We run tree-planting projects on dry land, and the crews lose seedlings because nobody gets round to watering them. I want a small wheeled robot that drives along the rows, finds each seedling and waters it. We're a start-up, so the first units go straight to planting crews, and they'll ask for changes. Plan on 20 a year, at a build cost of around 10,000 euros each.

It carries 25 litres and gives half a litre per seedling. The seedlings stand to one side, 0.95 to 1.15 m from the middle of its track. Release the water no higher than 300 mm, or the wind takes it. Our watering fittings screw onto a G1/2 thread, and the water line must stand 5 bar. Everything runs on 24 V, 650 W continuous at most, for three hours of stop and go. Sand and rain get everywhere, so the control electronics need IP54. The emergency stop must work even if the software hangs.

The ground is rough. I need 100 mm of clearance, all four wheels down with one front wheel on a 70 mm stone, short climbs of 1 in 7, about 1.5 m/s on the flat, and a turn inside a 5 m circle. For transport and narrow rows, keep it under 1.2 m long, 1.3 m wide with everything stowed, and 95 kg dry. People will lean on whatever sticks out, so the watering end should survive 100 N in any direction. When the robot gets stuck, somebody will haul it out by hand with about 300 N.

## Design

I start with the loads. My estimate is 73 kg dry, so 98 kg with water, and I size the running gear for 110 kg, or 1,080 N. Soft ground costs perhaps a tenth of that in rolling drag. For jolts on the road I take three times the weight. The hardest demand on the structure is 100 N at the end of a long arm.

**Getting water a metre sideways**

A boom that points fore or aft would add about a metre to the length and break the 1.2 m limit. The seedlings stand beside the track anyway, so the boom lies across the tail and points right. Its pivot goes on the far, left side, 244 mm from the centreline, so the long actuator body lies above the vehicle. Stowed, the robot is then 1,145 mm wide. With the pivot at the right-hand frame edge it would be about 1.6 m.

A jointed arm with two gearmotors is the alternative. At full reach the nozzle is 1.55 m from the pivot, so the 100 N push makes 155 N m. A shoulder gearbox and brake for that cost more than a screw actuator that locks itself. I therefore use two bought 24 V actuators. One, of 500 mm stroke, is the boom itself, and a second, of 150 mm, tilts it from 14.5 degrees below level to 23 above. The tilt actuator has at least 183 mm of lever. Boom and water together, taken as 3.3 kg at 1 m, need 32.4 N m / 0.183 m = 177 N, and the push at full reach adds 155 / 0.183 = 847 N. An actuator of 750 N would hold that push only to (750 - 177) x 0.183 / 100 = 1.05 m from the pivot, about where the nozzle is with the rod in. I take one of 1,500 N, which is slower, at 5 mm/s.

The lance is a 16 x 3 aluminium tube bent down 42 degrees. Lowered, its nozzle is 225 mm above the ground with the rod in and 100 mm with it out. Five litres a minute through an 8 mm jet leave at 1.7 m/s and land 0.85 to 1.28 m from the centreline. That leaves about 100 mm at each end for a robot that drives off its line. Half a litre takes 6 s.

A push fore or aft at the nozzle puts 37 N m on the 44 mm long lance clamp, whose cap then sees about 1.5 x 37 / 0.044 = 1.3 kN. The cap's screws stand 44 mm apart. Where it is thinnest, at 7 mm, and with half its length carrying, it sees (1,300 x 44 / 4) / (22 x 7² / 6) = 80 MPa. Sintered PA12 breaks at about 48 MPa, so clamp and cap are milled from 6061 aluminium, which yields at about 240 MPa.

A push across the boom twists its mast. Above its side plates the mast is free for 107 mm. A solid 20 mm square of S355 sees 155,000 / (0.208 x 20³) = 93 MPa there and lets the nozzle move about 14 mm. A 20 x 2 tube would let it move twice as far. The boom's fork turns on a 12 mm pin in two polymer bushes.

The delivery hose needs 500 mm of slack. It lies in 2.5 turns between two plates, and closing from 170 to 105 mm frees 2.5 x π x 65 = 510 mm. That is only just enough. If a trial shows the hose kinking before then, the cage must grow.

**Keeping four wheels on the ground**

Skid steering needs no steering gear. But turning on the spot drags all four wheels sideways. At a friction of 0.7 each motor then needs up to 270 x 0.7 x 0.16 = 30 N m, and it tears up the soil beside the seedlings. I steer the front wheels and drive the rear ones, with two motors of 200 W through 30:1 planetary gearboxes. Each gives 17 N m rated and 50 N m peak. A 1 in 7 climb asks 1,080 x (0.1 + 0.143) x 0.16 / 2 = 21 N m each. At 100 rpm the 320 mm tyres run at 1.68 m/s.

Springs would cost four sets of links. A rigid axle would lift a wheel on the first stone. The front beam rocks instead on a 30 mm trunnion in greased bronze bushes, 8 degrees each way, which is 578 x sin 8° = 80 mm between the front wheels. Rubber buffers touch at about 5 degrees, and the steel cups round them end the travel.

Rack and pinion turn the wheels 30 degrees inside and 24 outside. The frame narrows to a neck of 172 mm there, because the tyre swings in to about 160 mm from the centreline. The worm gearmotor gives 10 N m / 13.5 mm = 740 N at the rack. Standing still, each wheel resists with up to 270 x 0.7 x 0.085 = 16 N m, which at full lock asks about 580 N.

Each rear wheel sits on a half-shaft of tempered 42CrMo4 in two 6204 bearings, so the gearbox carries torque only. The shaft's weakest place is its 14 mm end. The 11 mm core under the keyseat sees about 190 MPa in shear at peak torque. That is near the yield of plain C45, and a broken end would also part the wheel from its brake. Tempered 42CrMo4, at a yield of 650 MPa, stands 0.58 x 650 = 377 MPa in shear, about twice the load. The drivers' current limit is set to hold the torque to that peak.

**A frame that stays, and rails that move**

Crews will ask for changes, so I split the structure. Below is a welded frame of 20 x 20 x 2 tube and laser-cut plate in S235, cheap at 20 a year with a simple jig. On its deck lie slotted aluminium rails, on which tank and hose cage can shift without new steel.

The tank sits between the axles, so both carry a share of the water. Welded from 1 mm stainless steel it would weigh about 5.4 kg; 4 mm HDPE comes to about half. I accept one rotational mould for it, which also forms the thread for a wide lid. Inside it holds about 30 litres.

The body's covers, apart from a steel nose plate, are laser cut from 5052, and two of them are bent. Hubs, pins, bushes and shafts are turned, and the rack housing, boom fork and lance clamp are milled. The clamp on the boom's tube is sintered PA12, since 20 a year would not pay for a mould. The cabinet is welded from 1.2 mm steel, which lets two of the aerials stand on magnets. A collar round its opening presses into the door's gasket.

**Power, cables and service**

A 24 V, 30 Ah battery holds 720 Wh, or 240 W on average over three hours. It slides out to the right under two straps. Sealed drivers, a sealed contactor and a sealed fuse block stand in the rear bay, as wet sand across the fuses' terminals could start a fire; computer, radios and controller board are in the cabinet. The stop button's two contacts feed a safety relay that cuts the contactor, the drivers' torque and the brakes' supply without software. Every lead that leaves the cabinet plugs into its wall or floor, so the cabinet can be wired on the bench. Cables hang in loops at the boom's pivots.

The frame is welded and drilled first, then come rear drives, front axle, electrics, the neck's covers, deck and rails, battery, the other covers and wheels. The cabinet follows, then mast and boom, then the water parts and the aerials.

**Check against the brief**

- Water: 25 litres met, at about 30. Reach met, 0.85 to 1.28 m. Release height met, 225 mm at worst. G1/2 met, at the lance's inlet. The lance is far from its limit at 5 bar, with 0.5 x 10 / (2 x 3) = 0.8 MPa in its wall; the hose joints are to be tested.
- Finding seedlings: to be tested. The camera's ball joint sits 644 mm up and 217 mm out. At 35 degrees from the vertical the view would be centred only about 0.67 m out, so the camera is turned up to 52 degrees: 217 + 644 x tan 52° = 1,040 mm, near the middle of the seedlings' band.
- Size: met, 970 mm long and 1,145 mm wide stowed.
- Mass: 73 kg is the estimate, but a tally of the pieces runs nearer 84 kg. Both are under 95 kg; to be weighed.
- Clearance: met, 118 mm under the rear bearing flanges.
- 70 mm stone: met, 80 mm.
- Speed: met at rated motor speed, 1.68 m/s against 1.5.
- Climb: met for short climbs, within the 50 N m peak. 21 N m is above the continuous rating, so long ones will heat the motors. With two driven wheels, grip on loose sand is to be tested.
- Turning: met, about 4.2 m over the lance.
- Power: met on the flat, where the wheels take about 180 W and the electronics 50 W, against 650 W. With drives, steering and electronics all at their ratings it is 550 W before the motors' losses, close to the limit. If the losses take it over, the drivers' limit must come down. Driving on the flat without a stop takes about 250 W with the gearboxes' losses, more than the battery's 240 W, so the share of stops has to be worked out. That and the three hours: to be tested.
- IP54 and the stop circuit: to be tested. The router hangs outside the cabinet, so it needs a rating of its own.
- 300 N haul: not met once the battery can't release the brakes. The handle sits 63 mm below its two M4 screws, which see up to about 1.5 kN each; the pull-out load of their rivet nuts has to be checked against that. The brakes are spring-applied, so without power the rear wheels lock and drag with up to 540 x 0.7 = 380 N. They need a hand release, worked from the handle and springing back when let go, so that the robot can't roll away; its room has to be worked out, both beside the motors and at the handle, which stands only 20 mm off the nose plate.
- 100 N at the nozzle: to be tested. The lance clamp's cap sees a third of its yield. At full reach the mast and pin hold (the pin sees 155,000 / 46 x 10 / 170 = 198 of its 650 MPa), and the tilt actuator must hold 847 + 177 = about 1,020 N of its rated 1,500 N. But the mast's screws and slot nuts aren't worked out yet, the bushes see about 41 MPa there, which their maker's limit must allow, and only 80 mm of the reach rod stay guided. The reach rod's guide is still to be tested under that push at full reach.
- Cost: not costed; the parts must be priced against the 10,000 euros before release. The screw actuators, the unsprung axle, the tube frame and the printed clamp on the boom's tube serve it.

I accept some weak spots. The robot waters on one side only and no nearer than 0.85 m. Full reach takes 25 s at 20 mm/s, and the full tilt 30 s at 5 mm/s. Changing the battery means undoing five screws. The rear bay is drained but has no gaskets, so it relies on its sealed units.

Still open, since the model that follows doesn't show it yet:

- The brakes' hand release. Until it is worked out no robot goes to a crew, as people could get hurt.

design.py (build123d, millimetres) builds the pieces and their assembly, and ends with product, the parts list, where each made piece names the folder of its shop programs. Its other words: bodies: what moves as one, the first standing still; joins: how the copies of a body hold; joints: a tree, each at 0 in the pose drawn; stops: copies that meet at the end of a range; loops: pins that close a linkage; couples: gears, screws, belts and cables; rolls: how it runs on the floor; cables: drawn only; order: each copy with the way it comes from, and how far; show: about six seconds of the product at work; along: threaded on before the wire is fixed; bends: pressed aside as the other moves; carries: the load of its use; yearly: how many are made in a year; spec: the ratings, loads, sizes and flows of such a product; drives: what moves each axis; tools: tool points with their payload; unit: two parts of one bought reducer or screw. Part 1 of 5:

FILE: design.py
"""Seedling-watering field robot: a front-steered chassis with a cabinet, a tank and a two-axis lance boom."""

import functools
import math

from build123d import *


# ---- Wheels. x points forward, y to the left.
AXLE_X, AXLE_Z, TRACK = 325, 160, 578
TYRE_D, TYRE_W, TREADS = 320, 140, 15
HUB_Y = 204  # outer face of the rear frame, and the kingpins; hub sizes run outward from here
WHEEL_OUT = TRACK / 2 - HUB_Y
RIM_T, RIM_BEND, RIM_PILOT, WHEEL_PCD = 2, 4, 58, 80
RIM_LINE = [(RIM_PILOT / 2 + 0.15, 1), (61, 1), (74, 22), (75.5, 50), (87, 57)]  # middle of the sheet, 6 inch bead seat
FLANGE_D, FLANGE_T = 100, 12
FLANGE_OUT = WHEEL_OUT - RIM_T
BEARING_ID, BEARING_OD, BEARING_W, BEARING_GAP = 20, 47, 14, 24  # 6204
REAR_BEARING, FRONT_BEARING = 8, 36
HOUSING_D, HOUSING_L, HOUSING_FLANGE, HOUSING_FLANGE_T = 58, 69, 84, 8
GEARBOX_PILOT, GEARBOX_PCD, GEARBOX_BORE, DRIVE_RATIO = 50, 70, 14, 30  # 60-frame gearbox face
HUB_END, HUB_KEY, GEARBOX_KEY, PINION_KEY = 92, (6, 18, 79), (5, 25, -14), (4, 14)  # keys to DIN 6885: width, length, middle

# ---- Frame
TUBE, TUBE_WALL = 20, 2
DECK_Z, DECK_T, FLOOR_Z, PLATE_T, THICK_T = 345, 2, 121, 3, 6
FRAME_TOP, FLOOR_TOP = DECK_Z - DECK_T, FLOOR_Z + PLATE_T
TOP_TUBE_Z = FRAME_TOP - TUBE / 2
TAIL_X, BAY_X, BULKHEAD_X, OUTRIGGER_X, NOSE_X = -384, -160, 96, 226, 382
POST_XS, POST_Y = (TAIL_X + TUBE / 2, BAY_X - TUBE / 2), HUB_Y - TUBE / 2
BAY_MID, BAY_CLEAR = (TAIL_X + BAY_X) / 2, BAY_X - TAIL_X - 2 * TUBE
NECK_X, NECK_Y, NECK_Z = BULKHEAD_X + PLATE_T, 86, 150
NOSE_Z, NOTCH_X, NOTCH_Z = 255, 236, 215
PIVOT_PLATE_XS, PIVOT_TUBE_X, PIVOT_TUBE_L, PIVOT_TUBE_D = (230, 286), 226, 69, 44
PAD_Y, PAD_Z, PAD_L = 78, 222, 34
PAD_FRONT = AXLE_X + PAD_L / 2
POST_BOLT_X, POST_PLATE_EDGE = -345, 22  # the rail's bolt beside the camera post, and the plate round both
RIVET_HOLE, RIVET_L = {4: 6, 5: 7, 6: 9}, {4: 10.5, 5: 12, 6: 15}  # rivet nuts, by thread
GROMMET_HOLE, CABLE_WAYS = 20, [(-40, 300), (0, 304), (40, 304), (22, 274), (-16, 274)]  # supply, CAN, stop loop, steering motor and encoder
PARTITION_X, PARTITION_T, BATTERY_WAYS = BAY_X - 4.5, 1.5, [(y, 300) for y in (-124, -96, -68)]  # plus, minus, charging
DRAIN_D, DRAINS = 4, [(x, y) for x in (TAIL_X + 26, BAY_X + 14, BULKHEAD_X - 14) for y in (-100, 100)]
NIPPLE_D, NIPPLE_THREAD = 6, 5.5  # grease nipples to DIN 71412

# ---- Body panels
PANEL_T, PANEL_R, POD_Y, POD_Z, POD_CHAMFER_X, NECK_PANEL_X = 1.5, 1.5, 188, 140, 62, 298
POD_SHELF_X = BAY_X + 6
POD_FRONT = NECK_X + PANEL_T
SIDE_SCREW_ZS, END_SCREW_ZS = (138, 225, TOP_TUBE_Z), (170, 305)
SIDE_SCREWS = [(x, z) for x in POST_XS for z in SIDE_SCREW_ZS] + [(BAY_MID, TOP_TUBE_Z)]
NECK_SCREWS = [(112, 162), (132, 162), (222, 162), (112, 312), (272, 312)]
POD_SCREW = (118, 165)
NOSE_SCREW_YS, HANDLE_Y, HANDLE_Z, HANDLE_OUT, HANDLE_D = (68, 40), 58, 270, 27, 8
TAIL_SOCKET_Y, TAIL_SOCKET_Z, SOCKET_D = 70, 275, 22  # 22 mm panel devices

# ---- Front axle and steering
BEAM, BEAM_WALL, BEAM_L, ROCK = 40, 3, 344, 8
TRUNNION_D, TRUNNION_BUSH_D, TRUNNION_SPIGOT, BUSH_FLANGE_T = 30, 36, 24, 2.5
TRUNNION_X = PIVOT_TUBE_X - BUSH_FLANGE_T - 0.2
FORK_T, FORK_L, KINGPIN_D, KINGPIN_BUSH_D, KNUCKLE_D, KNUCKLE_H = 10, 64, 16, 20, 44, 34
KINGPIN_FLANGE_T, SHIM_T, GREASE_GROOVE = 1.95, 1, (3, 0.4)  # shims to DIN 988 are picked for 0.1 of float; the groove's width and depth
ARM_Z, ARM_T, ARM_HUB, ARM_L, ARM_ANGLE, CROSS_PIN_D = 190.9, 8, (30, 15), 66, 9, 6  # the arms splay out, for Ackermann angles
ARM_WAY = Vector(1, 0, 0).rotate(Axis.Z, ARM_ANGLE)
KEEPER_D, KEEPER_L, KEEPER_PIN_D = 45, 18, 8
RACK_X, RACK_Z, RACK_D, RACK_HALF, RACK_TRAVEL, RACK_GAPS = 367, 205, 16, 122, 28, 17
MODULE, PINION_TEETH, PINION_W, PINION_BORE, BACKLASH = 1.5, 18, 16, 12, 0.1
PINION_R, RACK_PITCH_LINE = MODULE * PINION_TEETH / 2, RACK_D / 2 - MODULE
PINION_X = RACK_X - RACK_PITCH_LINE - PINION_R
STEER_TURN = math.degrees(RACK_TRAVEL / PINION_R)
BEAM_TOP = AXLE_Z + BEAM / 2
RACK_BOX = (-42, 35, 48, 48)  # rear and front face from the pinion, half width, height
RACK_BUSH_D, RACK_BUSH_IN, RACK_BUSH_OUT, PINION_POCKET, POCKET_DEEP = 20, 16, 21, 33, 38
PINION_WASHER, SHAFT_SHORT, SHAFT_THREAD = (4.3, 16, 2), 0.4, (4, 10)  # the shaft ends short of the pinion's face; centre thread to DIN 332-2
CUFF_GROOVE = (14.5, 7)  # in the rack, beside each end block: diameter and width
BEAM_SCREW_Y, WORM_SCREWS, WORM_Y, WORM_H = 30, [(x, y) for x in (-27, 27) for y in (-27, 40)], 22, 46
WORM_Z = BEAM_TOP + RACK_BOX[3]
BUFFER_D, BUFFER_H, BUFFER_STUD = 25, 30, 18
CUP_D, CUP_BORE, CUP_FLOOR = 33, 28, 4  # the buffer touches at 5 degrees, and its cup's rim ends the axle's rock
CUP_H = round((PAD_Z - AXLE_Z - (PAD_Y + CUP_D / 2) * math.sin(math.radians(ROCK))) / math.cos(math.radians(ROCK)) - BEAM / 2, 1)
# The rack's end blocks, with their caps
BLOCK_Y, BLOCK_W, BLOCK_L, BLOCK_BELOW, BLOCK_ABOVE, CAP_T = 104, 42, 44, 15, 12, 4
BLOCK_PINS, KNOCK_OUT_D, BALL_W, EYE_REACH = (9, 35), 4, 9, 30
CAP_SCREWS = [(x, y) for x in (-16, 16) for y in (7, 37)]

# ---- Rails: 20 x 20 slotted profile with 6 mm slots
RAIL, RAIL_Y, RAIL_END_X, RAIL_BORE = 20, 140, 304, 4.2
RAIL_SINK, RAIL_SINK_D = 6.4, 9.5  # a screw's head bears on the slot's floor
RAIL_FACE = [(9, 10), (3.1, 10), (3.1, 8.2), (5.5, 8.2), (5.5, 6.5), (2.6, 3.6)]
RAIL_TOP, CROSS_TOP = DECK_Z + RAIL, DECK_Z + 2 * RAIL
BOOM_RAIL_X, RAIL_BOLT_XS = POST_XS[0], (POST_XS[1], -84, 84, OUTRIGGER_X)
CROSS_XS, CROSS_HALF = (-144, -24), 370
BRACKET_T, BRACKET_W, BRACKET_FOOT, BRACKET_H, BRACKET_SCREW = 3, 32, 50, 46, 36
GUSSET, GUSSET_T, GUSSET_HOLE, STOP_H, STOP_T = 28, 3, 18, 75, 5

# ---- Tank
TANK_X, TANK_W, TANK_L, TANK_H, TANK_WALL = -90, 270, 530, 245, 4
TANK_CORNER, TANK_SHOULDER, TANK_FOOT = 56, 50, 22
GRIP_Z, GRIP_W, GRIP_H, GRIP_DEEP, GRIP_SLOPE = 158, 116, 31, 14, 50
NECK_D, NECK_ROOT, NECK_H, MOUTH_D = 196, 189, 28, 156
NECK_PITCH, NECK_TURNS, NECK_THREAD_Z, NECK_CREST = 6, 2, 7, 0.8  # the neck's thread is moulded
LID_D, LID_H, LID_SKIRT, LID_T = 214, 34, 24, 4
LID_BORE, LID_GROOVE, LID_RELIEF = NECK_ROOT + 1, (NECK_D + 0.8, 1), (NECK_D + 3, 8)  # its thread: diameters and widths
LID_MOUTH, LID_LEAD = NECK_D + 2, 30  # both ends of its thread are chamfered to below the root, so that no feather edge is left
LID_SEAL, SEAL_T, SEAL_SQUEEZE = (160, 168), 3, 0.8  # the lid lands on the neck, with its narrow seal in a recess
LID_ROOF = LID_SKIRT + SEAL_T - SEAL_SQUEEZE
TANK_TOP = CROSS_TOP + TANK_H
LID_Z = TANK_TOP + NECK_H - LID_SKIRT
PICKUP, LEVEL_SENSOR = (-55, 150), (25, 200)  # from the tank's middle
PUMP_X, PUMP_Y, PUMP_PORTS = -290, -45, ((24, 45), (-24, 45))
PUMP_FEET = [(x, y) for x in (-38, 38) for y in (-50, 0)]
# The hose's slack lies coiled between two plates
CAGE_X, CAGE_GAP, CAGE_T, CAGE_D, CAGE_AT = -310, 50, 1.5, 214, (215, 476)
CAGE_PCD, CAGE_SPACERS, COIL_D, COIL_TURNS = 200, 6, 170, 2.5

# ---- Cabinet
CAB_X, CAB_DEEP, CAB_W, CAB_H, CAB_T, CAB_R, CAB_LIP = 124, 178, 300, 400, 1.2, 1.5, 20
DOOR_GAP, DOOR_DEEP, CORNER_GAP = 3, 19, 0.25
GASKET_T, GASKET_W, GASKET_SQUEEZE = 5, 14, 1.5  # a collar round the opening sheds the rain and presses into the door's gasket
COLLAR = DOOR_GAP + DOOR_DEEP - CAB_T - GASKET_T + GASKET_SQUEEZE
CAB_FRONT, CAB_TOP = CAB_X + CAB_DEEP, RAIL_TOP + CAB_H
DOOR_X = CAB_FRONT + DOOR_GAP
HINGE, HINGE_ZS, LUG_T, LUG_R = (DOOR_X + 8, -143.5), (RAIL_TOP + 50, CAB_TOP - 50), 5, 4.5
HINGE_PIN, DOOR_FLOAT = (4, 12), 1  # the door's lugs lie above the upper hinge and below the lower one, so it cannot be lifted off
LOCK_Y, LOCK_Z, LOCK_CUT, LOCK_STUD, SPINDLE_FLATS = 100, 560, (20, 84), 46, 6
TONGUE_L, TONGUE_W, TONGUE_T, TONGUE_LAND, TONGUE_RAMP, TONGUE_WASHER_T = 44, 22, 4, 1.6, 20, 1.6
CAB_FEET = [(x, y) for x in (150, 270) for y in (-RAIL_Y, RAIL_Y)]
LOW_SOCKETS = [(y, RAIL_TOP + 30) for y in range(-12, 119, 26)]  # camera, valve, pump, lift, reach, draw-wire
HIGH_SOCKETS = [(118, z) for z in (715, 685, 655, 625)]  # dish, whip, level sensor, router
FLOOR_SOCKETS = [(165, y) for y, z in CABLE_WAYS[:3]]
BUTTONS = [(215, 700), (215, 640)]  # stop and reset, on the left flank
PLATE_STUDS = [(y, z) for y in (-118, 88) for z in (420, 732)]
BACK_X, BACK_T = CAB_X + 10, 4
ROUTER_Z, ROUTER_SCREW_Y, AERIAL_PITCH = 682, 60, 50
DISH, WHIP, ROD_AERIAL, DISH_D, STEM_H = (235, 10), (168, 98), (226, 134), 152, 100

# ---- Electric units: size and middle, and the size of their two fixing ears
EAR, EAR_T = 10, 2
DRIVER, CONTACTOR, FUSE_BLOCK = (88, 60, 34), (44, 44, 58), (44, 60, 36)
SAFETY_RELAY, SAFETY_RELAY_AT, STOP_TERMINALS, STOP_TERMINALS_AT = (80, 45, 60), (-55, 436), (60, 40, 26), (-236, 70)
DRIVER_X, DRIVER_YS, CONTACTOR_AT, FUSE_BLOCK_AT = -236, (-148, 148, -84), (-267, -18), (-211, -18)
COMPUTER, RADIO, RECEIVER, CONVERTER, TERMINALS = (110, 84, 50), (44, 76, 22), (92, 66, 30), (74, 66, 32), (80, 48, 35)
COMPUTER_AT, RADIO_AT, RECEIVER_AT, CONVERTER_AT, TERMINALS_AT = (-52, 680), (56, 680), (36, 585), (-76, 585), (-72, 485)
RC_RECEIVER, RC_RECEIVER_AT = (60, 30, 14), (-72, 531)
BOARD, BOARD_T, BOARD_HOLE_IN, SPACER_H = (100, 76), 1.6, 4.5, 8
BOARD_AT = (42, 492)
BOARD_HOLES = [(sx * (BOARD[0] / 2 - BOARD_HOLE_IN), sy * (BOARD[1] / 2 - BOARD_HOLE_IN)) for sx in (-1, 1) for sy in (-1, 1)]
BOARD_PLUGS = {"supply": (-33, 30), "stop": (-19, 30), "CAN": (-2, 32), "level": (13, 32), "wire": (30, 32),
               "lift": (-27, -30), "reach": (-5, -30), "pump": (13, -30), "valve": (31, -30)}
BATTERY_X, BATTERY, BATTERY_Z = -32, (175, 292, 108), FLOOR_TOP + TUBE  # it slides in on runners that are level with the sills
RUNNER_X, STRAP_Y, STRAP_W, STRAP_T, STRAP_FOOT, STRAP_PLAY = 60, 60, 20, 2, 18, 1
SILL_Y, BATTERY_STOP, BATTERY_STOP_SCREW, PAD_T = RAIL_Y + TUBE / 2, (80, 76), 28, 6

# ---- Boom. Along it: z from the pivot; y is up and x forward.
BOOM_X, BOOM_PIVOT, BOOM_TILT, LIFT_PIVOT = -398, (244, 579), 21, (70, 406)
MAST, CHEEK_T, CHEEK_NOSE, CHEEK_TOP, PIN_D = 20, 4, 12, 462, 6
MAST_Y, MAST_TOP = BOOM_PIVOT[0], BOOM_PIVOT[1] - MAST / 2
FOOT_TOP, MAST_SCREWS, RIB = DECK_Z + THICK_T, [(BOOM_RAIL_X, 165), (BAY_MID - 16, POST_Y)], (70, 70)  # the mast's foot and rib
CHEEK_HOLES, BOOM_RAIL_YS = [(y, RAIL_TOP + RAIL / 2) for y in (80, 135)], (-HUB_Y, RAIL_Y + RAIL / 2)
# The boom's fork straddles the mast's head, on two bushes that take a push across the boom
HEAD_L, BOOM_PIN_D, BOOM_BUSH = 36, 12, (14, 12, 20, 1)  # the bush's seat, length, flange and its thickness
FORK_W, FORK_GAP, FORK_WEB, FORK_YS, FORK_NOSE = 54, HEAD_L + 2 * BOOM_BUSH[3] + 0.2, (17, 29), (-19, 25), 12
FORK_SCREWS, FORK_SINK = [(x, y) for x in (-11, 11) for y in (-10, 16)], (11, 6.5)
ACT_TUBE, ACT_ROD, ACT_MOTOR_Y, ACT_GEARS, ACT_MOTOR_L, ACT_CAP = 32, 20, 41, 22, 98, (40, 18)
LIFT_STROKE, LIFT_SHUT, LIFT_BASE, LIFT_EYE = 150, 255, 13, (-45, 454)  # shut, from eye to eye; its gearbox starts at LIFT_BASE
REACH_STROKE, REACH_OUT, REACH_TUBE, ROD_EYE = 500, 5, 632, 686  # run right out, 80 of the rod stay in the tube
SADDLE_Z, SADDLE_L, SADDLE_W, SADDLE_H, SADDLE_SCREWS = 430, 48, 58, 23, [(x, z) for x in (-24, 24) for z in (438, 470)]
HOSE_EYE, HOSE_EYE_D = (42, -10, 454), (24, 32)
WIRE_Z, WIRE_Y, WIRE_FLANGE_T, WIRE_POST_Z = 508, -68, 4, 664
WIRE_SCREWS = [(x, WIRE_Z) for x in (-22, 22)]
LANCE_X, LANCE_D, LANCE_WALL, LANCE_START, LANCE_KNEE, LANCE_TAIL, LANCE_BEND, LANCE_R = 40, 16, 3, 620, 946, 130, 42, 110
LANCE_THREAD, SLEEVE_D, SLEEVE_END, HALF_INCH_PIPE = 12, 23, 782, (20.96, 1.814)  # M16 x 1 on both ends; G1/2
LANCE_SEAL_T, LANCE_SEAL_GAP, JET_D = 1.5, 1.2, 8  # 5 l/min leave the jet at 1.7 m/s
CLAMP_Z, CLAMP_L, CLAMP_H, CLAMP_SCREWS = 650, 44, 56, [(y, z) for y in (-22, 22) for z in (658, 686)]
LANCE_FLATS, LANCE_FLATS_L, ROD_SOCKET = 13.5, 30, (32, 49)  # the flats key the lance in its clamp; the socket's outside and depth
CAMERA_POST_X, CAMERA_POST_H, CAMERA_PLATE_T, CAMERA_Z, CAMERA_SCREW, CAMERA_DIP = -303, 285, 5, 644, (18, 12), 52
CAMERA_PLATE_SCREW_ZS, CAMERA_PLATE_TOP, POST_THREAD, SPACER_L, LEAD_TIE_Z = (584, 604), 677, 20, 20, 470

SIDES = (-1, 1)
X, Y, Z = Vector(1, 0, 0), Vector(0, 1, 0), Vector(0, 0, 1)
CUT = Mode.SUBTRACT
PITCH = {3: 0.5, 4: 0.7, 5: 0.8, 6: 1, 8: 1.25, 10: 1.5}


# ================================================================ Features

def at(x=0, y=0, z=0, up=Z, across=None):
    """A place whose own z points along up."""
    return Location(Plane((x, y, z), x_dir=across or (Y if abs(up.X) > 0.9 else X), z_dir=up))


def ring_of(pcd, count=4, start=45):
    return [(pcd / 2 * math.cos(a), pcd / 2 * math.sin(a)) for a in (math.radians(start + k * 360 / count) for k in range(count))]


def outline(corners, plane=Plane.XY):
    """A sketch through corners (u, v) or (u, v, radius)."""
    with BuildSketch(plane) as sketch:
        Polygon(*[c[:2] for c in corners], align=None)
        for c in corners:
            if len(c) > 2:
                fillet(sketch.vertices().sort_by_distance((*c[:2], 0))[0], c[2])
    return sketch.sketch


def both_sides(half):
    """Corners, followed by their mirror images about u = 0."""
    return half + [(-c[0], *c[1:]) for c in reversed(half) if c[0]]


def folded(line, t, r):
    """Corners of the section of a sheet, t thick about its middle line, with inner bend radius r."""
    points = [Vector(*p) for p in line]
    ways = [(b - a).normalized() for a, b in zip(points, points[1:])]
    left, right = [], []
    for p, a, b in zip(points, ways[:1] + ways, ways + ways[-1:]):
        aside, turn = Z.cross(a + b) * (t / 2 / (1 + a.dot(b))), a.cross(b).Z
        radii = [(), ()] if abs(turn) < 1e-6 else [(r,), (r + t,)][::1 if turn > 0 else -1]
        left.append(((p + aside).X, (p + aside).Y, *radii[0]))
        right.append(((p - aside).X, (p - aside).Y, *radii[1]))
    return left + right[::-1]


def turned(corners):
    """The half section of a round piece, through corners (diameter, z)."""
    return outline([(c[0] / 2, *c[1:]) for c in corners], Plane.XZ)


def block(xs, ys, zs, r=0, mode=Mode.ADD):
    """A box between limits, with upright edges of radius r."""
    corners = [(xs[i], ys[j], *([r] if r else [])) for i, j in ((0, 0), (1, 0), (1, 1), (0, 1))]
    extrude(outline(corners, Plane.XY.offset(zs[0])), zs[1] - zs[0], mode=mode)


def boss(d, length, *places, mode=Mode.ADD):
    """A cylinder that stands on each place."""
    with Locations(*places or [at()]):
        Cylinder(d / 2, length, align=(Align.CENTER, Align.CENTER, Align.MIN), mode=mode)


def holes(d, depth, *places):
    """A hole down from each place."""
    with Locations(*places):
        Cylinder(d / 2, depth, align=(Align.CENTER, Align.CENTER, Align.MAX), mode=CUT)


def tapped(d, depth, *places):
    """A blind thread, and its core hole two pitches deeper."""
    holes(d, depth, *places)
    holes(round(d - PITCH[d], 1), depth + 2 * PITCH[d], *places)


def spots(points, z):
    return [at(x, y, z) for x, y in points]


def hexagon(flats, z, height, mode=Mode.ADD):
    with BuildSketch(Plane.XY.offset(z)) as sketch:
        RegularPolygon(flats / 2, 6, major_radius=False)
    extrude(sketch.sketch, height, mode=mode)


def keyseat(width, length, middle, shaft):
    """A round-ended seat along z, on the +x side of a shaft."""
    with BuildSketch(Plane.YZ.offset(shaft / 2 - key_depth(width))) as seat:
        with Locations((0, middle)):
            SlotOverall(length, width, rotation=90)
    extrude(seat.sketch, width, mode=CUT)


def key_depth(width):
    return width / 2 + 0.5


def keyway_top(width, shaft):
    return shaft / 2 - key_depth(width) + width + 0.3


def plate(corners, t, *hole_sets):
    """A flat piece; each set of holes is (diameter, points)."""
    with BuildPart() as piece:
        extrude(outline(corners), t)
        for d, points in hole_sets:
            holes(d, t, *spots(points, t))
    return piece.part


def rectangle(us, vs, r=0):
    return [(us[i], vs[j], *([r] if r else [])) for i, j in ((0, 0), (1, 0), (1, 1), (0, 1))]


def around(size, middle=0):
    return middle - size / 2, middle + size / 2


def ears(size, middle=(0, 0), along=0):
    """Where the two screws of an electric unit stand."""
    out = size[0] / 2 + EAR / 2
    return [(middle[0] + s * out * (along == 0), middle[1] + s * out * (along == 1)) for s in SIDES]


# ================================================================ Standard parts

HEX_FLATS = {3: 5.5, 4: 7, 5: 8, 6: 10, 8: 13, 12: 18, 16: 24}
NUT_HEIGHT = {"ISO4032": {3: 2.4, 5: 4.7}, "ISO4035": {6: 3, 12: 6}, "ISO10511": {4: 3.2, 5: 4.7, 6: 5.2, 16: 14.8}}
NYLOC_HEIGHT = {4: 5, 5: 6.2, 6: 7, 16: 19.6}
WASHERS = {4: (4.3, 9, 0.8), 5: (5.3, 10, 1), 6: (6.4, 12, 1.6), 16: (17, 30, 3)}
E_CLIPS, CLINCH_HOLE, THICK_WASHER_T = {5: (11, 0.7), 9: (18.5, 1.1)}, 6.4, 2  # outside and thickness, by groove; for M5


@functools.cache
def standard(name):
    """A screw, nut, washer or pin by its catalogue name."""
    kind, size = name.split()
    d, length = ([float(v) for v in size.lstrip("M").split("x")] + [0])[:2]
    with BuildPart() as piece:
        if kind in ("ISO4762", "ISO7380", "ISO4017", "ROD"):
            revolve(turned([(0, 0), (d, 0), (d, 0.12 * d - length), (0.77 * d, -length), (0, -length)]), Axis.Z)
        if kind == "ISO4762":
            head = {3: 5.5, 4: 7, 5: 8.5, 6: 10}[d]
            revolve(turned([(0, 0), (head, 0), (head, 0.9 * d), (0.9 * head, d), (0, d)]), Axis.Z)
            hexagon(d - 1 if d > 3 else 2.5, 0.45 * d, d, CUT)
        elif kind == "ISO7380":
            revolve(turned([(0, 0), (1.9 * d, 0), (1.9 * d, 0.08 * d), (1.6 * d, 0.36 * d, 0.6 * d), (0.8 * d, 0.55 * d), (0, 0.55 * d)]), Axis.Z)
            hexagon(0.6 * d, 0.2 * d, d, CUT)
        elif kind == "ISO4017":
            hexagon(HEX_FLATS[d], 0, 5.3)
        elif kind in NUT_HEIGHT:
            hexagon(HEX_FLATS[d], 0, NUT_HEIGHT[kind][d])
            if kind == "ISO10511":
                boss(0.9 * HEX_FLATS[d], NYLOC_HEIGHT[d])
            boss(d, 2 * d, mode=CUT)
        elif kind == "ISO7089":
            boss(WASHERS[d][1], WASHERS[d][2])
            boss(WASHERS[d][0], WASHERS[d][2], mode=CUT)
        elif kind == "ISO2338":
            revolve(turned([(0, 0), (0.8 * d, 0), (d, 0.1 * d), (d, length - 0.1 * d), (0.8 * d, length), (0, length)]), Axis.Z)
        elif kind == "DIN6799":
            outer, t = E_CLIPS[d]
            boss(outer, t)
            boss(d, t, mode=CUT)
            block((0, outer), around(0.82 * d), (0, t), mode=CUT)
        elif kind == "CLINCH":
            revolve(turned([(d, -0.9), (CLINCH_HOLE, -0.9), (CLINCH_HOLE, 0), (8.7, 0), (8.7, 2), (d, 2)]), Axis.Z)
        elif kind == "STANDOFF":
            revolve(turned([(d, 0), (7.1, 0), (7.1, length), (d, length)]), Axis.Z)
        elif kind == "STUD":
            revolve(turned([(0, 0), (d, 0), (d, length - 0.12 * d), (0.77 * d, length), (0, length)]), Axis.Z)
    return piece.part


def sleeve(inner, outer, length):
    with BuildPart() as piece:
        revolve(turned([(inner, 0), (outer, 0), (outer, length), (inner, length)]), Axis.Z)
    return piece.part


def make_outer_ring():
    with BuildPart() as piece:
        revolve(turned([(28.8, 0.3), (38.4, 0.3), (38.4, 0), (BEARING_OD, 0), (BEARING_OD, BEARING_W), (38.4, BEARING_W),
                        (38.4, BEARING_W - 0.3), (28.8, BEARING_W - 0.3)]), Axis.Z)
    return piece.part


def make_key(width, length):
    with BuildPart() as piece:
        with BuildSketch(Plane.YZ):
            SlotOverall(length, width, rotation=90)
        extrude(amount=width)
    return piece.part


def make_spring_pin(d, length):
    with BuildPart() as piece:
        revolve(turned([(0.6 * d, 0), (0.85 * d, 0), (d + 0.04, 0.15 * d), (d + 0.04, length - 0.15 * d), (0.85 * d, length), (0.6 * d, length)]), Axis.Z)
    return piece.part


RIVET_BULGE = 1.2


def make_rivet_nut(d, wall):
    """Knurled, and upset behind its wall; z = 0 is the wall's face."""
    # Its thin head, which sinks flush as it is set, is left off
    hole, length, thread = RIVET_HOLE[d], RIVET_L[d], -wall - RIVET_BULGE
    with BuildPart() as piece:
        revolve(turned([(d + 0.6, 0), (hole, 0), (hole, -wall), (hole + 2.4, -wall), (hole + 2.4, thread), (hole, thread), (hole, 0.5 - length),
                        (hole - 1, -length), (d, -length), (d, thread), (d + 0.6, thread)]), Axis.Z)
    return piece.part


def make_cable_grommet(wall):
    """Split, so that it closes round a lead whose plug has passed; its membrane grips the cable."""
    hole = GROMMET_HOLE
    with BuildPart() as piece:
        revolve(turned([(10.2, -wall - 2.5), (hole, -wall - 2.5), (hole + 2, -wall), (hole + 0.4, -wall), (hole + 0.4, 0), (hole + 6, 0), (hole + 5, 2.5),
                        (10.2, 2.5)]), Axis.Z)
    return piece.part


def make_grease_nipple():
    with BuildPart() as piece:
        revolve(turned([(2, -NIPPLE_THREAD), (NIPPLE_D - 1.2, -NIPPLE_THREAD), (NIPPLE_D, 0.6 - NIPPLE_THREAD), (NIPPLE_D, 3), (4.8, 4), (4.8, 5.5),
                        (6.5, 7, 1), (4, 9.5), (2, 9.5)]), Axis.Z)
        hexagon(7, 0, 3)
        holes(2, 3, at(z=3))
    return piece.part


def make_slot_nut():
    """For the 6 mm slot; z = 0 is the rail's face, and the slot runs along x."""
    with BuildPart() as piece:
        extrude(outline(both_sides([(2.95, -0.6), (2.95, -1.8), (5, -1.8), (5, -3.6), (3.2, -5.4)]), Plane.YZ), 5, both=True)
        holes(5, 6, at())
    return piece.part


def make_gusset():
    with BuildPart() as piece:
        extrude(outline([(0, 0), (GUSSET, 0), (GUSSET, GUSSET_T), (GUSSET_T, GUSSET), (0, GUSSET)], Plane.XZ), RAIL / 2, both=True)
        block((GUSSET_T, GUSSET), around(RAIL - 5), (GUSSET_T, GUSSET), mode=CUT)
        holes(5.5, GUSSET_T, at(GUSSET_HOLE, 0, GUSSET_T), at(GUSSET_T, 0, GUSSET_HOLE, X))
    return piece.part


def make_spacer():
    with BuildPart() as piece:
        hexagon(5.5, 0, SPACER_H)
        boss(3, 4, at(z=-4))
        holes(3, 6, at(z=SPACER_H))
    return piece.part


def make_panel_nut(d):
    with BuildPart() as piece:
        hexagon(d + 5, 0, 4)
        boss(d, 4, mode=CUT)
    return piece.part


# ================================================================ Frame of welded steel

def square_tube(length, *hole_sets, size=TUBE, wall=TUBE_WALL):
    """A tube along z, centred on its length; each set of holes is (diameter, way, both walls or one, heights)."""
    with BuildPart() as piece:
        with BuildSketch():
            RectangleRounded(size, size, wall + 1)
            RectangleRounded(size - 2 * wall, size - 2 * wall, 1, mode=CUT)
        extrude(amount=length / 2, both=True)
        for d, way, through, heights in hole_sets:
            holes(d, size if through else size / 2, *[at(*(way * (size / 2) + Z * z), way) for z in heights])
    return piece.part


POST_MID, LONG_MID = (FLOOR_TOP + FRAME_TOP) / 2, (BAY_X + BULKHEAD_X) / 2


def make_frame_post():
    """Drilled through both walls, so that one piece serves all four corners."""
    return square_tube(FRAME_TOP - FLOOR_TOP, (RIVET_HOLE[4], Y, True, [z - POST_MID for z in SIDE_SCREW_ZS]),
                       (RIVET_HOLE[4], X, True, [z - POST_MID for z in END_SCREW_ZS]))


def make_cross_tube():
    return square_tube(2 * (HUB_Y - TUBE), (RIVET_HOLE[5], Y, False, [s * y for s in SIDES for y in (RAIL_Y, MAST_SCREWS[0][1])]))


def make_side_tube():
    return square_tube(BAY_CLEAR, (RIVET_HOLE[4], X, False, [0]), (RIVET_HOLE[5], Y, False, [s * (MAST_SCREWS[1][0] - BAY_MID) for s in SIDES]))


def make_top_tube():
    return square_tube(BULKHEAD_X - BAY_X, (RIVET_HOLE[5], Y, False, [x - LONG_MID for x in RAIL_BOLT_XS[1:3]]))


def make_sill_tube():
    return square_tube(BULKHEAD_X - BAY_X, (RIVET_HOLE[5], X, False, [BATTERY_X - LONG_MID + s * BATTERY_STOP_SCREW for s in SIDES]))


def make_battery_runner():
    return square_tube(2 * (SILL_Y - TUBE))


def make_outrigger():
    return square_tube(2 * RAIL_Y + RAIL, (RIVET_HOLE[5], Y, False, [-RAIL_Y, RAIL_Y]))


def make_nose_tube():
    top, front = NOSE_SCREW_YS
    return square_tube(2 * (NECK_Y - PLATE_T), (RIVET_HOLE[4], Y, False, [-top, top]), (RIVET_HOLE[4], -X, False, [-front, front]))


FLOOR_SCREWS = [p for y in DRIVER_YS for p in ears(DRIVER, (DRIVER_X, y))] + ears(CONTACTOR, CONTACTOR_AT, 1) + ears(FUSE_BLOCK, FUSE_BLOCK_AT, 1) \
    + ears(STOP_TERMINALS, STOP_TERMINALS_AT)


def lengthwise(half):
    """Corners (x, y), followed by their mirror images on the other side of the vehicle."""
    return half + [(c[0], -c[1], *c[2:]) for c in reversed(half)]


def make_floor():
    corners = lengthwise([(TAIL_X, HUB_Y, 3), (BAY_X, HUB_Y, 3), (BAY_X, SILL_Y, 3), (NECK_X, SILL_Y, 3)])
    return plate(corners, PLATE_T, (3, FLOOR_SCREWS), (DRAIN_D, DRAINS))


def make_neck_floor():
    return plate(rectangle((NECK_X, TRUNNION_X - 2.5 * KEEPER_L), around(2 * NECK_Y)), PLATE_T)


def make_axle_plate():
    """About the rear axle."""
    corners = rectangle(around(BAY_CLEAR, BAY_MID + AXLE_X), (FLOOR_TOP - AXLE_Z, 48))
    return plate(corners, THICK_T, (HOUSING_D + 0.3, [(0, 0)]), (6.6, ring_of(GEARBOX_PCD)), (56, [(96, 6)]))


def make_bulkhead():
    """It shuts the battery bay against what the front wheels throw up."""
    return plate(rectangle(around(2 * RAIL_Y + 12), (FLOOR_TOP, FRAME_TOP)), PLATE_T, (GROMMET_HOLE, CABLE_WAYS),
                 (RIVET_HOLE[4], [(s * POD_SCREW[0], POD_SCREW[1]) for s in SIDES]))


def make_partition():
    """Seam-welded between floor, posts and cross tube, it shuts the front of the electrics' bay."""
    return plate(rectangle(around(2 * (HUB_Y - TUBE)), (FLOOR_TOP, FRAME_TOP - TUBE)), PARTITION_T, (GROMMET_HOLE, CABLE_WAYS + BATTERY_WAYS))


def outrigger_notch(play, below=0):
    (rear, front), floor = around(TUBE + play, OUTRIGGER_X), FRAME_TOP - TUBE - below
    return [(front, FRAME_TOP), (front, floor), (rear, floor), (rear, FRAME_TOP)]


def make_neck_plate():
    """Cut back ahead of the stop pad, where the rack's block rises at full lock and full rock."""
    pad_top = PAD_Z + THICK_T
    corners = [(NECK_X, NECK_Z), (NOTCH_X, NECK_Z), (NOTCH_X, NOTCH_Z, 4), (NECK_PANEL_X - 4, NOTCH_Z), (NECK_PANEL_X + 2, pad_top, 4),
               (PAD_FRONT, pad_top), (PAD_FRONT, NOSE_Z, 8), (NOSE_X, NOSE_Z), (NOSE_X, FRAME_TOP), *outrigger_notch(0.4), (NECK_X, FRAME_TOP)]
    with BuildPart() as piece:
        extrude(outline(corners), PLATE_T)
        block((124, 210), (180, 300), (0, PLATE_T), 15, CUT)
        holes(RIVET_HOLE[4], PLATE_T, *spots(NECK_SCREWS, PLATE_T))
    return piece.part


def make_pivot_plate():
    """About the trunnion, with a window for the steering motor."""
    half, top = NECK_Y - PLATE_T, FRAME_TOP - TUBE - AXLE_Z
    with BuildPart() as piece:
        extrude(outline(both_sides([(half, top), (half, 25), (22, -32, 15)])), THICK_T)
        block(around(144), (50, 140), (0, THICK_T), 10, CUT)
        holes(PIVOT_TUBE_D + 0.4, THICK_T, at(z=THICK_T))
    return piece.part


def make_pivot_tube():
    d, bore, length = PIVOT_TUBE_D, TRUNNION_BUSH_D, PIVOT_TUBE_L
    with BuildPart() as piece:
        revolve(turned([(bore + 1, 0), (d - 1, 0), (d, 0.5), (d, length - 0.5), (d - 1, length), (bore + 1, length), (bore, length - 0.5),
                        (bore, 0.5)]), Axis.Z)
        holes(NIPPLE_D, d / 2, at(d / 2, 0, length / 2, X))  # to the grease room between the bushes
    return piece.part


def make_post_plate():
    """In the frame's corner under the camera post, so that a push on the post does not twist the rail."""
    x, y, edge = TAIL_X + TUBE, TUBE - HUB_Y, POST_PLATE_EDGE
    corners = [(x + 6, y), (CAMERA_POST_X + edge, y), (CAMERA_POST_X + edge, edge - RAIL_Y, 15), (x, edge - RAIL_Y), (x, y + 6)]
    return plate(corners, THICK_T, (5, [(POST_BOLT_X, -RAIL_Y)]))


def make_stop_pad():
    return plate(rectangle(around(PAD_L), around(32), 3), THICK_T)


# ================================================================ Body panels

def make_deck():
    rear, wide, waist, neck = TAIL_X - PANEL_T, HUB_Y + PANEL_T, RAIL_Y + RAIL / 2, NECK_Y + PANEL_T
    ear, step = around(TUBE, OUTRIGGER_X), POD_SHELF_X - 0.5
    corners = lengthwise([(rear, wide, 2), (step, wide, 2), (step, waist), (NECK_X - 3, waist), (POD_FRONT, waist - 4), (POD_FRONT, neck, 2),
                          (ear[0], neck, 2), (ear[0], waist, 2), (ear[1], waist, 2), (ear[1], neck, 2), (NOSE_X + PLATE_T, neck, 2)])
    rails = [(x, s * RAIL_Y) for x in (BOOM_RAIL_X, *RAIL_BOLT_XS) for s in SIDES]
    return plate(corners, DECK_T, (5.5, [*rails, *MAST_SCREWS, (POST_BOLT_X, -RAIL_Y)]), (26, FLOOR_SOCKETS),
                 (4.5, [(NOSE_X - TUBE / 2, s * NOSE_SCREW_YS[0]) for s in SIDES]), (4, [(PUMP_X + x, PUMP_Y + y) for x, y in PUMP_FEET]))


def make_side_panel():
    with BuildPart() as piece:
        extrude(outline(rectangle((TAIL_X - PANEL_T, BAY_X - 1), (FLOOR_Z, FRAME_TOP), 2)), PANEL_T)
        holes(HOUSING_FLANGE + 2, PANEL_T, at(-AXLE_X, AXLE_Z, PANEL_T))
        block(around(HOUSING_FLANGE - 10, -AXLE_X), (FLOOR_Z, AXLE_Z), (0, PANEL_T), mode=CUT)
        holes(4.5, PANEL_T, *spots(SIDE_SCREWS, PANEL_T))
    return piece.part


def make_tail_panel():
    return plate(rectangle(around(2 * HUB_Y - 1), (FLOOR_Z, FRAME_TOP), 2), PANEL_T, (4.5, [(s * POST_Y, z) for s in SIDES for z in END_SCREW_ZS]),
                 (SOCKET_D + 0.4, [(s * TAIL_SOCKET_Y, TAIL_SOCKET_Z) for s in SIDES]))


def make_neck_panel():
    rear = POD_FRONT + 0.5
    corners = [(rear, NECK_Z, 2), (NOTCH_X + 2, NECK_Z, 2), (NOTCH_X + 2, NOTCH_Z, 4), (NECK_PANEL_X, NOTCH_Z, 2), (NECK_PANEL_X, FRAME_TOP, 2),
               *outrigger_notch(6, 3), (rear, FRAME_TOP, 2)]
    return plate(corners, PANEL_T, (4.5, NECK_SCREWS))


def make_left_pod():  # the right one's mirror image
    """One sheet: a step behind, the flank, a chamfer, the front face, and a flange above and below."""
    t, half = PANEL_T, PANEL_T / 2
    corner = POD_CHAMFER_X + POD_Y - half * math.sqrt(2)
    flank, front = POD_Y - half, POD_FRONT - half
    wall = [(BAY_X + half, HUB_Y + t), (BAY_X + half, flank), (corner - flank, flank), (front, corner - front), (front, NECK_Y + 2.5)]
    rear, bend_end, edge = POD_SHELF_X, POD_CHAMFER_X - 4, POD_Y - t - PANEL_R
    with BuildPart() as piece:
        extrude(outline(folded(wall, t, PANEL_R), Plane.XY.offset(POD_Z + t + PANEL_R)), DECK_Z - POD_Z - 2 * (t + PANEL_R))
        channel = [(edge - 2, POD_Z + half), (flank, POD_Z + half), (flank, DECK_Z - half), (edge - 2, DECK_Z - half)]
        extrude(outline(folded(channel, t, PANEL_R), Plane.YZ.offset(rear)), bend_end - rear)
        for z, inner in ((POD_Z, SILL_Y + PLATE_T + 2), (DECK_Z - t, SILL_Y + 0.5)):
            shelf = [(rear, edge), (bend_end + 7, edge), (bend_end + 7 + edge - inner - 2, inner + 2), (bend_end + 7 + edge - inner - 2, inner), (rear, inner)]
            extrude(outline(shelf, Plane.XY.offset(z)), t)
        extrude(outline([(NECK_Y, 190), (138, 190, 4), (138, DECK_Z), (NECK_Y, DECK_Z)], Plane.YZ.offset(NECK_X - 1)), t + 2, mode=CUT)
        holes(4.5, t, at(POD_FRONT, *POD_SCREW, X), *[at(BAY_X + t, POST_Y, z, X) for z in END_SCREW_ZS])
    return piece.part


def make_right_pod():
    with BuildPart() as piece:
        add(mirror(make_left_pod(), Plane.XZ, mode=Mode.PRIVATE))
    return piece.part


def make_pod_insert():
    return plate([(-150, 336, 2), (-130, 284, 3), (0, 284, 3), (22, 336, 2)], 2)


def make_nose_plate():
    return plate(rectangle(around(2 * NECK_Y), (NOSE_Z, FRAME_TOP), 2), PLATE_T, (4.5, [(s * NOSE_SCREW_YS[1], TOP_TUBE_Z) for s in SIDES]),
                 (HANDLE_D + 0.3, [(s * HANDLE_Y, HANDLE_Z) for s in SIDES]))


HANDLE_R = 1.5 * HANDLE_D


def make_handle():
    with BuildPart() as piece:
        with BuildLine() as path:
            FilletPolyline((-HANDLE_Y, 0, 0), (-HANDLE_Y, 0, HANDLE_OUT), (HANDLE_Y, 0, HANDLE_OUT), (HANDLE_Y, 0, 0), radius=HANDLE_R)
        with BuildSketch(Plane((-HANDLE_Y, 0, 0))):
            Circle(HANDLE_D / 2)
        sweep(path=path.line)
    return piece.part


def make_battery_strap():
    """A hoop on the floor, under which the battery slides."""
    half = STRAP_T / 2
    side, top = BATTERY[0] / 2 + STRAP_PLAY + half, BATTERY_Z - FLOOR_TOP + BATTERY[2] + STRAP_PLAY + half
    hat = both_sides([(side + STRAP_FOOT, half), (side, half), (side, top)])
    with BuildPart() as piece:
        extrude(outline(folded(hat, STRAP_T, STRAP_T), Plane.XZ), STRAP_W / 2, both=True)
    return piece.part


SILL_Z = FLOOR_TOP + TUBE / 2


def make_battery_stop():
    """Screwed to a sill; with one off, the battery slides out."""
    width, height = BATTERY_STOP
    return plate(rectangle(around(width), (FLOOR_TOP, FLOOR_TOP + height), 5), PLATE_T, (5.5, [(s * BATTERY_STOP_SCREW, SILL_Z) for s in SIDES]))


def make_battery_pad():
    return plate(rectangle(around(BATTERY_STOP[0] - 20), around(30, BATTERY_Z + 35), 2), PAD_T)


# ================================================================ Wheels and rear drive; z runs outward along the axle

def make_tyre():
    """Foam-filled, with swept grooves that alternate from side to side, and a short one on the shoulder between each two."""
    r, w = TYRE_D / 2, TYRE_W / 2
    seat = [c[:2] for c in folded(RIM_LINE, RIM_T, RIM_BEND)[len(RIM_LINE):]][::-1]
    bead = [(seat[2][0] - 1.7, seat[2][1] + 1.5), (seat[3][0] - 1.7, seat[3][1] - 1), seat[4]]  # stretched onto the rim

    def carcass(under):
        crown = [(r - 52, w - under + 2, 30), (r - 15 - under, w - 19 - under, 40 - under), (r + 6.7 - under, 0, 77)]
        return outline(bead + crown + [(c[0], -c[1], *c[2:]) for c in (bead + crown)[-2::-1]], Plane.XZ)

    with BuildPart() as piece:
        revolve(carcass(0), Axis.Z)
        for s in SIDES:
            with BuildPart(mode=Mode.PRIVATE) as groove:
                with BuildSketch(Plane.YZ.offset(r - 30)):
                    with BuildLine():
                        offset(ThreePointArc((-44, -6 * s), (-4, 22 * s), (20, (w + 6) * s)), 1.6)
                    make_face()
                    with BuildLine():
                        offset(ThreePointArc((-38, 20 * s), (-22, 40 * s), (-11, (w + 6) * s)), 1.2)
                    make_face()
                extrude(amount=40)
                revolve(Rot(Z=180) * carcass(3.5), Axis.Z, mode=CUT)
            with PolarLocations(0, TREADS, 5 + s * 90 / TREADS):
                add(groove.part, mode=CUT)
    return piece.part


def make_rim_half():
    with BuildPart() as piece:
        revolve(outline(folded(RIM_LINE, RIM_T, RIM_BEND), Plane.XZ), Axis.Z)
        holes(9, RIM_T, *spots(ring_of(WHEEL_PCD), RIM_T))
    return piece.part


REAR_SEATS = (REAR_BEARING, REAR_BEARING + BEARING_W + BEARING_GAP)
FRONT_SEATS = (FRONT_BEARING, FRONT_BEARING + BEARING_W + BEARING_GAP)
BEARING_SEAT, SHOULDER_D, NUT_D, SEAL_D, SEAL_W = BEARING_OD - 0.02, 41, 16, 30, 7  # 47 N7 seat for a 6204, M16 nut, 30 x 47 x 7 seal


def make_bearing_housing():
    d, inner, end, seat = HOUSING_D, 0.2 - THICK_T, HOUSING_L, BEARING_SEAT
    with BuildPart() as piece:
        revolve(turned([(GEARBOX_PILOT + 1, inner), (d - 1, inner), (d, inner + 0.5), (d, 0), (HOUSING_FLANGE, 0), (HOUSING_FLANGE, HOUSING_FLANGE_T - 1),
                        (HOUSING_FLANGE - 2, HOUSING_FLANGE_T), (d, HOUSING_FLANGE_T), (d, end - 1), (d - 2, end), (seat + 2, end), (seat, end - 1),
                        (seat, REAR_SEATS[1]), (SHOULDER_D, REAR_SEATS[1]), (SHOULDER_D, REAR_SEATS[0] + BEARING_W), (seat, REAR_SEATS[0] + BEARING_W),
                        (seat, -1.5), (seat + 1, -2), (GEARBOX_PILOT + 0.04, -2), (GEARBOX_PILOT + 0.04, inner + 0.5)]), Axis.Z)
        holes(6.6, HOUSING_FLANGE_T, *spots(ring_of(GEARBOX_PCD), HOUSING_FLANGE_T))
    return piece.part


def threaded_end(shoulder):
    """The M16 end of an axle, from the last bearing or hub on."""
    tip = shoulder + 27
    return [(BEARING_ID, shoulder - 1.5), (BEARING_ID - 1, shoulder - 1), (13, shoulder - 1), (13, shoulder + 2.5), (NUT_D, shoulder + 4),
            (NUT_D, tip - 1.5), (13, tip), (0, tip)]


def make_half_shaft():
    stub = GEARBOX_BORE - 0.02
    with BuildPart() as piece:
        revolve(turned([(0, -28), (stub - 1.6, -28), (stub, -27.2), (stub, 2), (25, 2), (26, 2.5), (26, REAR_BEARING), (BEARING_ID, REAR_BEARING),
                        *threaded_end(HUB_END)]), Axis.Z)
        keyseat(*GEARBOX_KEY, GEARBOX_BORE)
        keyseat(*HUB_KEY, BEARING_ID)
    return piece.part


def make_bearing_spacer():
    bore, d = BEARING_ID + 0.3, 26
    with BuildPart() as piece:
        revolve(turned([(bore + 1, 0), (d, 0), (d, BEARING_GAP), (bore + 1, BEARING_GAP), (bore, BEARING_GAP - 0.5), (bore, 0.5)]), Axis.Z)
    return piece.part


def wheel_flange(inner, end):
    """The flange and pilot that take a wheel, from diameter inner behind it to the pilot's end."""
    back = FLANGE_OUT - FLANGE_T
    return [(inner, back), (FLANGE_D - 2, back), (FLANGE_D, back + 1), (FLANGE_D, FLANGE_OUT - 0.5), (FLANGE_D - 1, FLANGE_OUT),
            (RIM_PILOT, FLANGE_OUT), (RIM_PILOT, end - 1), (RIM_PILOT - 2, end)]


def make_rear_hub():
    start, bore = REAR_SEATS[1] + BEARING_W, BEARING_ID + 0.03
    with BuildPart() as piece:
        revolve(turned([(bore + 1, start), (SEAL_D - 2, start), (SEAL_D, start + 1.5), *wheel_flange(SEAL_D, HUB_END), (bore + 1, HUB_END),
                        (bore, HUB_END - 0.5), (bore, start + 0.5)]), Axis.Z)
        block((0, keyway_top(HUB_KEY[0], BEARING_ID)), around(HUB_KEY[0]), (start, HUB_END), mode=CUT)
        holes(8, FLANGE_T, *spots(ring_of(WHEEL_PCD), FLANGE_OUT))
    return piece.part

HUB_ENDS = (FRONT_SEATS[0] - SEAL_W - 1, FRONT_SEATS[1] + BEARING_W + 8)  # a lip seal shuts the inner end, and a cap the outer one
STUB_LAND = 26


def make_hub_cap():
    d, t, top = BEARING_OD + 0.4, 2, 23
    with BuildPart() as piece:
        revolve(turned([(d - 2 * t, -7), (d - 1.2, -7), (d, -6), (d, 0), (d + 4, 0), (d + 4, 2), (d - 1, 2), (d - 3, top, 7), (0, top), (0, top - t),
                        (d - 3 - 2 * t, top - t, 7 - t), (d - 1 - 2 * t, 2), (d - 2 * t, 0)]), Axis.Z)
    return piece.part


def make_front_hub():
    (start, end), seat = HUB_ENDS, BEARING_SEAT
    with BuildPart() as piece:
        revolve(turned([(seat + 1.6, start), (RIM_PILOT - 2, start), (RIM_PILOT, start + 1), *wheel_flange(RIM_PILOT, end), (seat + 1.6, end),
                        (seat, end - 0.8), (seat, FRONT_SEATS[1]), (SHOULDER_D, FRONT_SEATS[1]), (SHOULDER_D, FRONT_SEATS[0] + BEARING_W),
                        (seat, FRONT_SEATS[0] + BEARING_W), (seat, start + 0.8)]), Axis.Z)
        holes(8, FLANGE_T, *spots(ring_of(WHEEL_PCD), FLANGE_OUT))
    return piece.part


# The bought gearmotor, from the axle plate inward: gearbox, motor, brake, encoder
GEARBOX_END, MOTOR_END, BRAKE_END, ENCODER_END = -74, -146, -174, -196


def make_gearbox():
    with BuildPart() as piece:
        block(around(62), around(62), (-THICK_T - 14, -THICK_T), 6)
        boss(60, -GEARBOX_END - THICK_T, at(z=GEARBOX_END))
        block(around(60), around(60), (GEARBOX_END, GEARBOX_END + 16), 6)
        boss(GEARBOX_PILOT, 3, at(z=-THICK_T))
        holes(24.1, 38, at())
        holes(44.4, 20, at(z=-34))
        holes(14.4, -GEARBOX_END, at())
        holes(6, 14, *spots(ring_of(GEARBOX_PCD), -THICK_T))
    return piece.part


def make_gearbox_output():
    """The planet carrier, with its keyed hollow shaft."""
    with BuildPart() as piece:
        revolve(turned([(0, -53.8), (44, -53.8), (44, -34.1), (24, -34.1), (24, -1), (GEARBOX_BORE + 1, -1), (GEARBOX_BORE, -1.5),
                        (GEARBOX_BORE, -30), (0, -30)]), Axis.Z)
        block((0, keyway_top(GEARBOX_KEY[0], GEARBOX_BORE)), around(GEARBOX_KEY[0]), (-30, 0), mode=CUT)
        holes(14.4, 12, at(z=-42))
    return piece.part


def make_drive_stator():
    with BuildPart() as piece:
        with BuildSketch(Plane.XY.offset(MOTOR_END)) as frame:
            Rectangle(60, 60)
            chamfer(frame.vertices(), 8)
        extrude(amount=GEARBOX_END - MOTOR_END)
        holes(31, 52, at(z=GEARBOX_END - 10))
        holes(14.1, 80, at(z=GEARBOX_END))
        block((28, 42), around(22), around(20, MOTOR_END + 16), 2)  # socket for phases, Hall sensors and brake
    return piece.part


def make_drive_rotor():
    with BuildPart() as piece:
        revolve(turned([(0, -43), (14, -43), (14, GEARBOX_END - 10.2), (30, GEARBOX_END - 10.2), (30, MOTOR_END + 10.2), (14, MOTOR_END + 10.2),
                        (14, BRAKE_END + 1), (6, BRAKE_END + 1), (6, ENCODER_END + 5), (0, ENCODER_END + 5)]), Axis.Z)
    return piece.part


def make_brake():
    return sleeve(14.4, 56, MOTOR_END - BRAKE_END)


def make_drive_encoder():
    with BuildPart() as piece:
        boss(48, BRAKE_END - ENCODER_END)
        holes(6.4, 18, at(z=BRAKE_END - ENCODER_END))
        boss(10, 12, at(20, 0, 11, X))
    return piece.part


# ================================================================ Front axle and steering

def make_beam():
    """The rack housing's screws go in through access holes underneath."""
    screws = [-BEAM_SCREW_Y, BEAM_SCREW_Y]
    return square_tube(BEAM_L, (TRUNNION_SPIGOT + 0.3, X, True, [0]), (6.6, Y, False, screws), (11, -Y, False, screws),
                       (RIVET_HOLE[6], Y, False, [-PAD_Y, PAD_Y]), size=BEAM, wall=BEAM_WALL)


def make_trunnion():
    d, collar, beam = TRUNNION_D - 0.06, PIVOT_TUBE_L + 2 * BUSH_FLANGE_T + 0.3, AXLE_X - BEAM / 2 - TRUNNION_X
    tip, end = -KEEPER_L - 2, beam + BEAM + 5
    with BuildPart() as piece:
        revolve(turned([(0, tip), (d - 2, tip), (d, tip + 1), (d, collar), (38, collar), (38, collar + 3), (30, beam), (TRUNNION_SPIGOT, beam),
                        (TRUNNION_SPIGOT, end - 1), (TRUNNION_SPIGOT - 2, end), (0, end)]), Axis.Z)
        holes(KEEPER_PIN_D, TRUNNION_D, at(0, TRUNNION_D / 2, -KEEPER_L / 2, Y))
    return piece.part


def flanged_bush(bore, seat, length, flange, flange_t):
    """The flange stands on z = 0 and the shank hangs below it, tight in its seat. Pressing it in closes the bore to its size."""
    tight = 0.05 if seat < 30 else 0.07
    d, bore = seat + tight, bore + tight - 0.01
    with BuildPart() as piece:
        revolve(turned([(bore + 0.6, -length), (d - 1, -length), (d, 0.8 - length), (d, 0), (flange, 0), (flange, flange_t - 0.3), (flange - 0.6, flange_t),
                        (bore + 1, flange_t), (bore, flange_t - 0.5), (bore, 0.3 - length)]), Axis.Z)
    return piece.part


def make_trunnion_bush():
    return flanged_bush(TRUNNION_D, TRUNNION_BUSH_D, 22, PIVOT_TUBE_D - 1, BUSH_FLANGE_T)
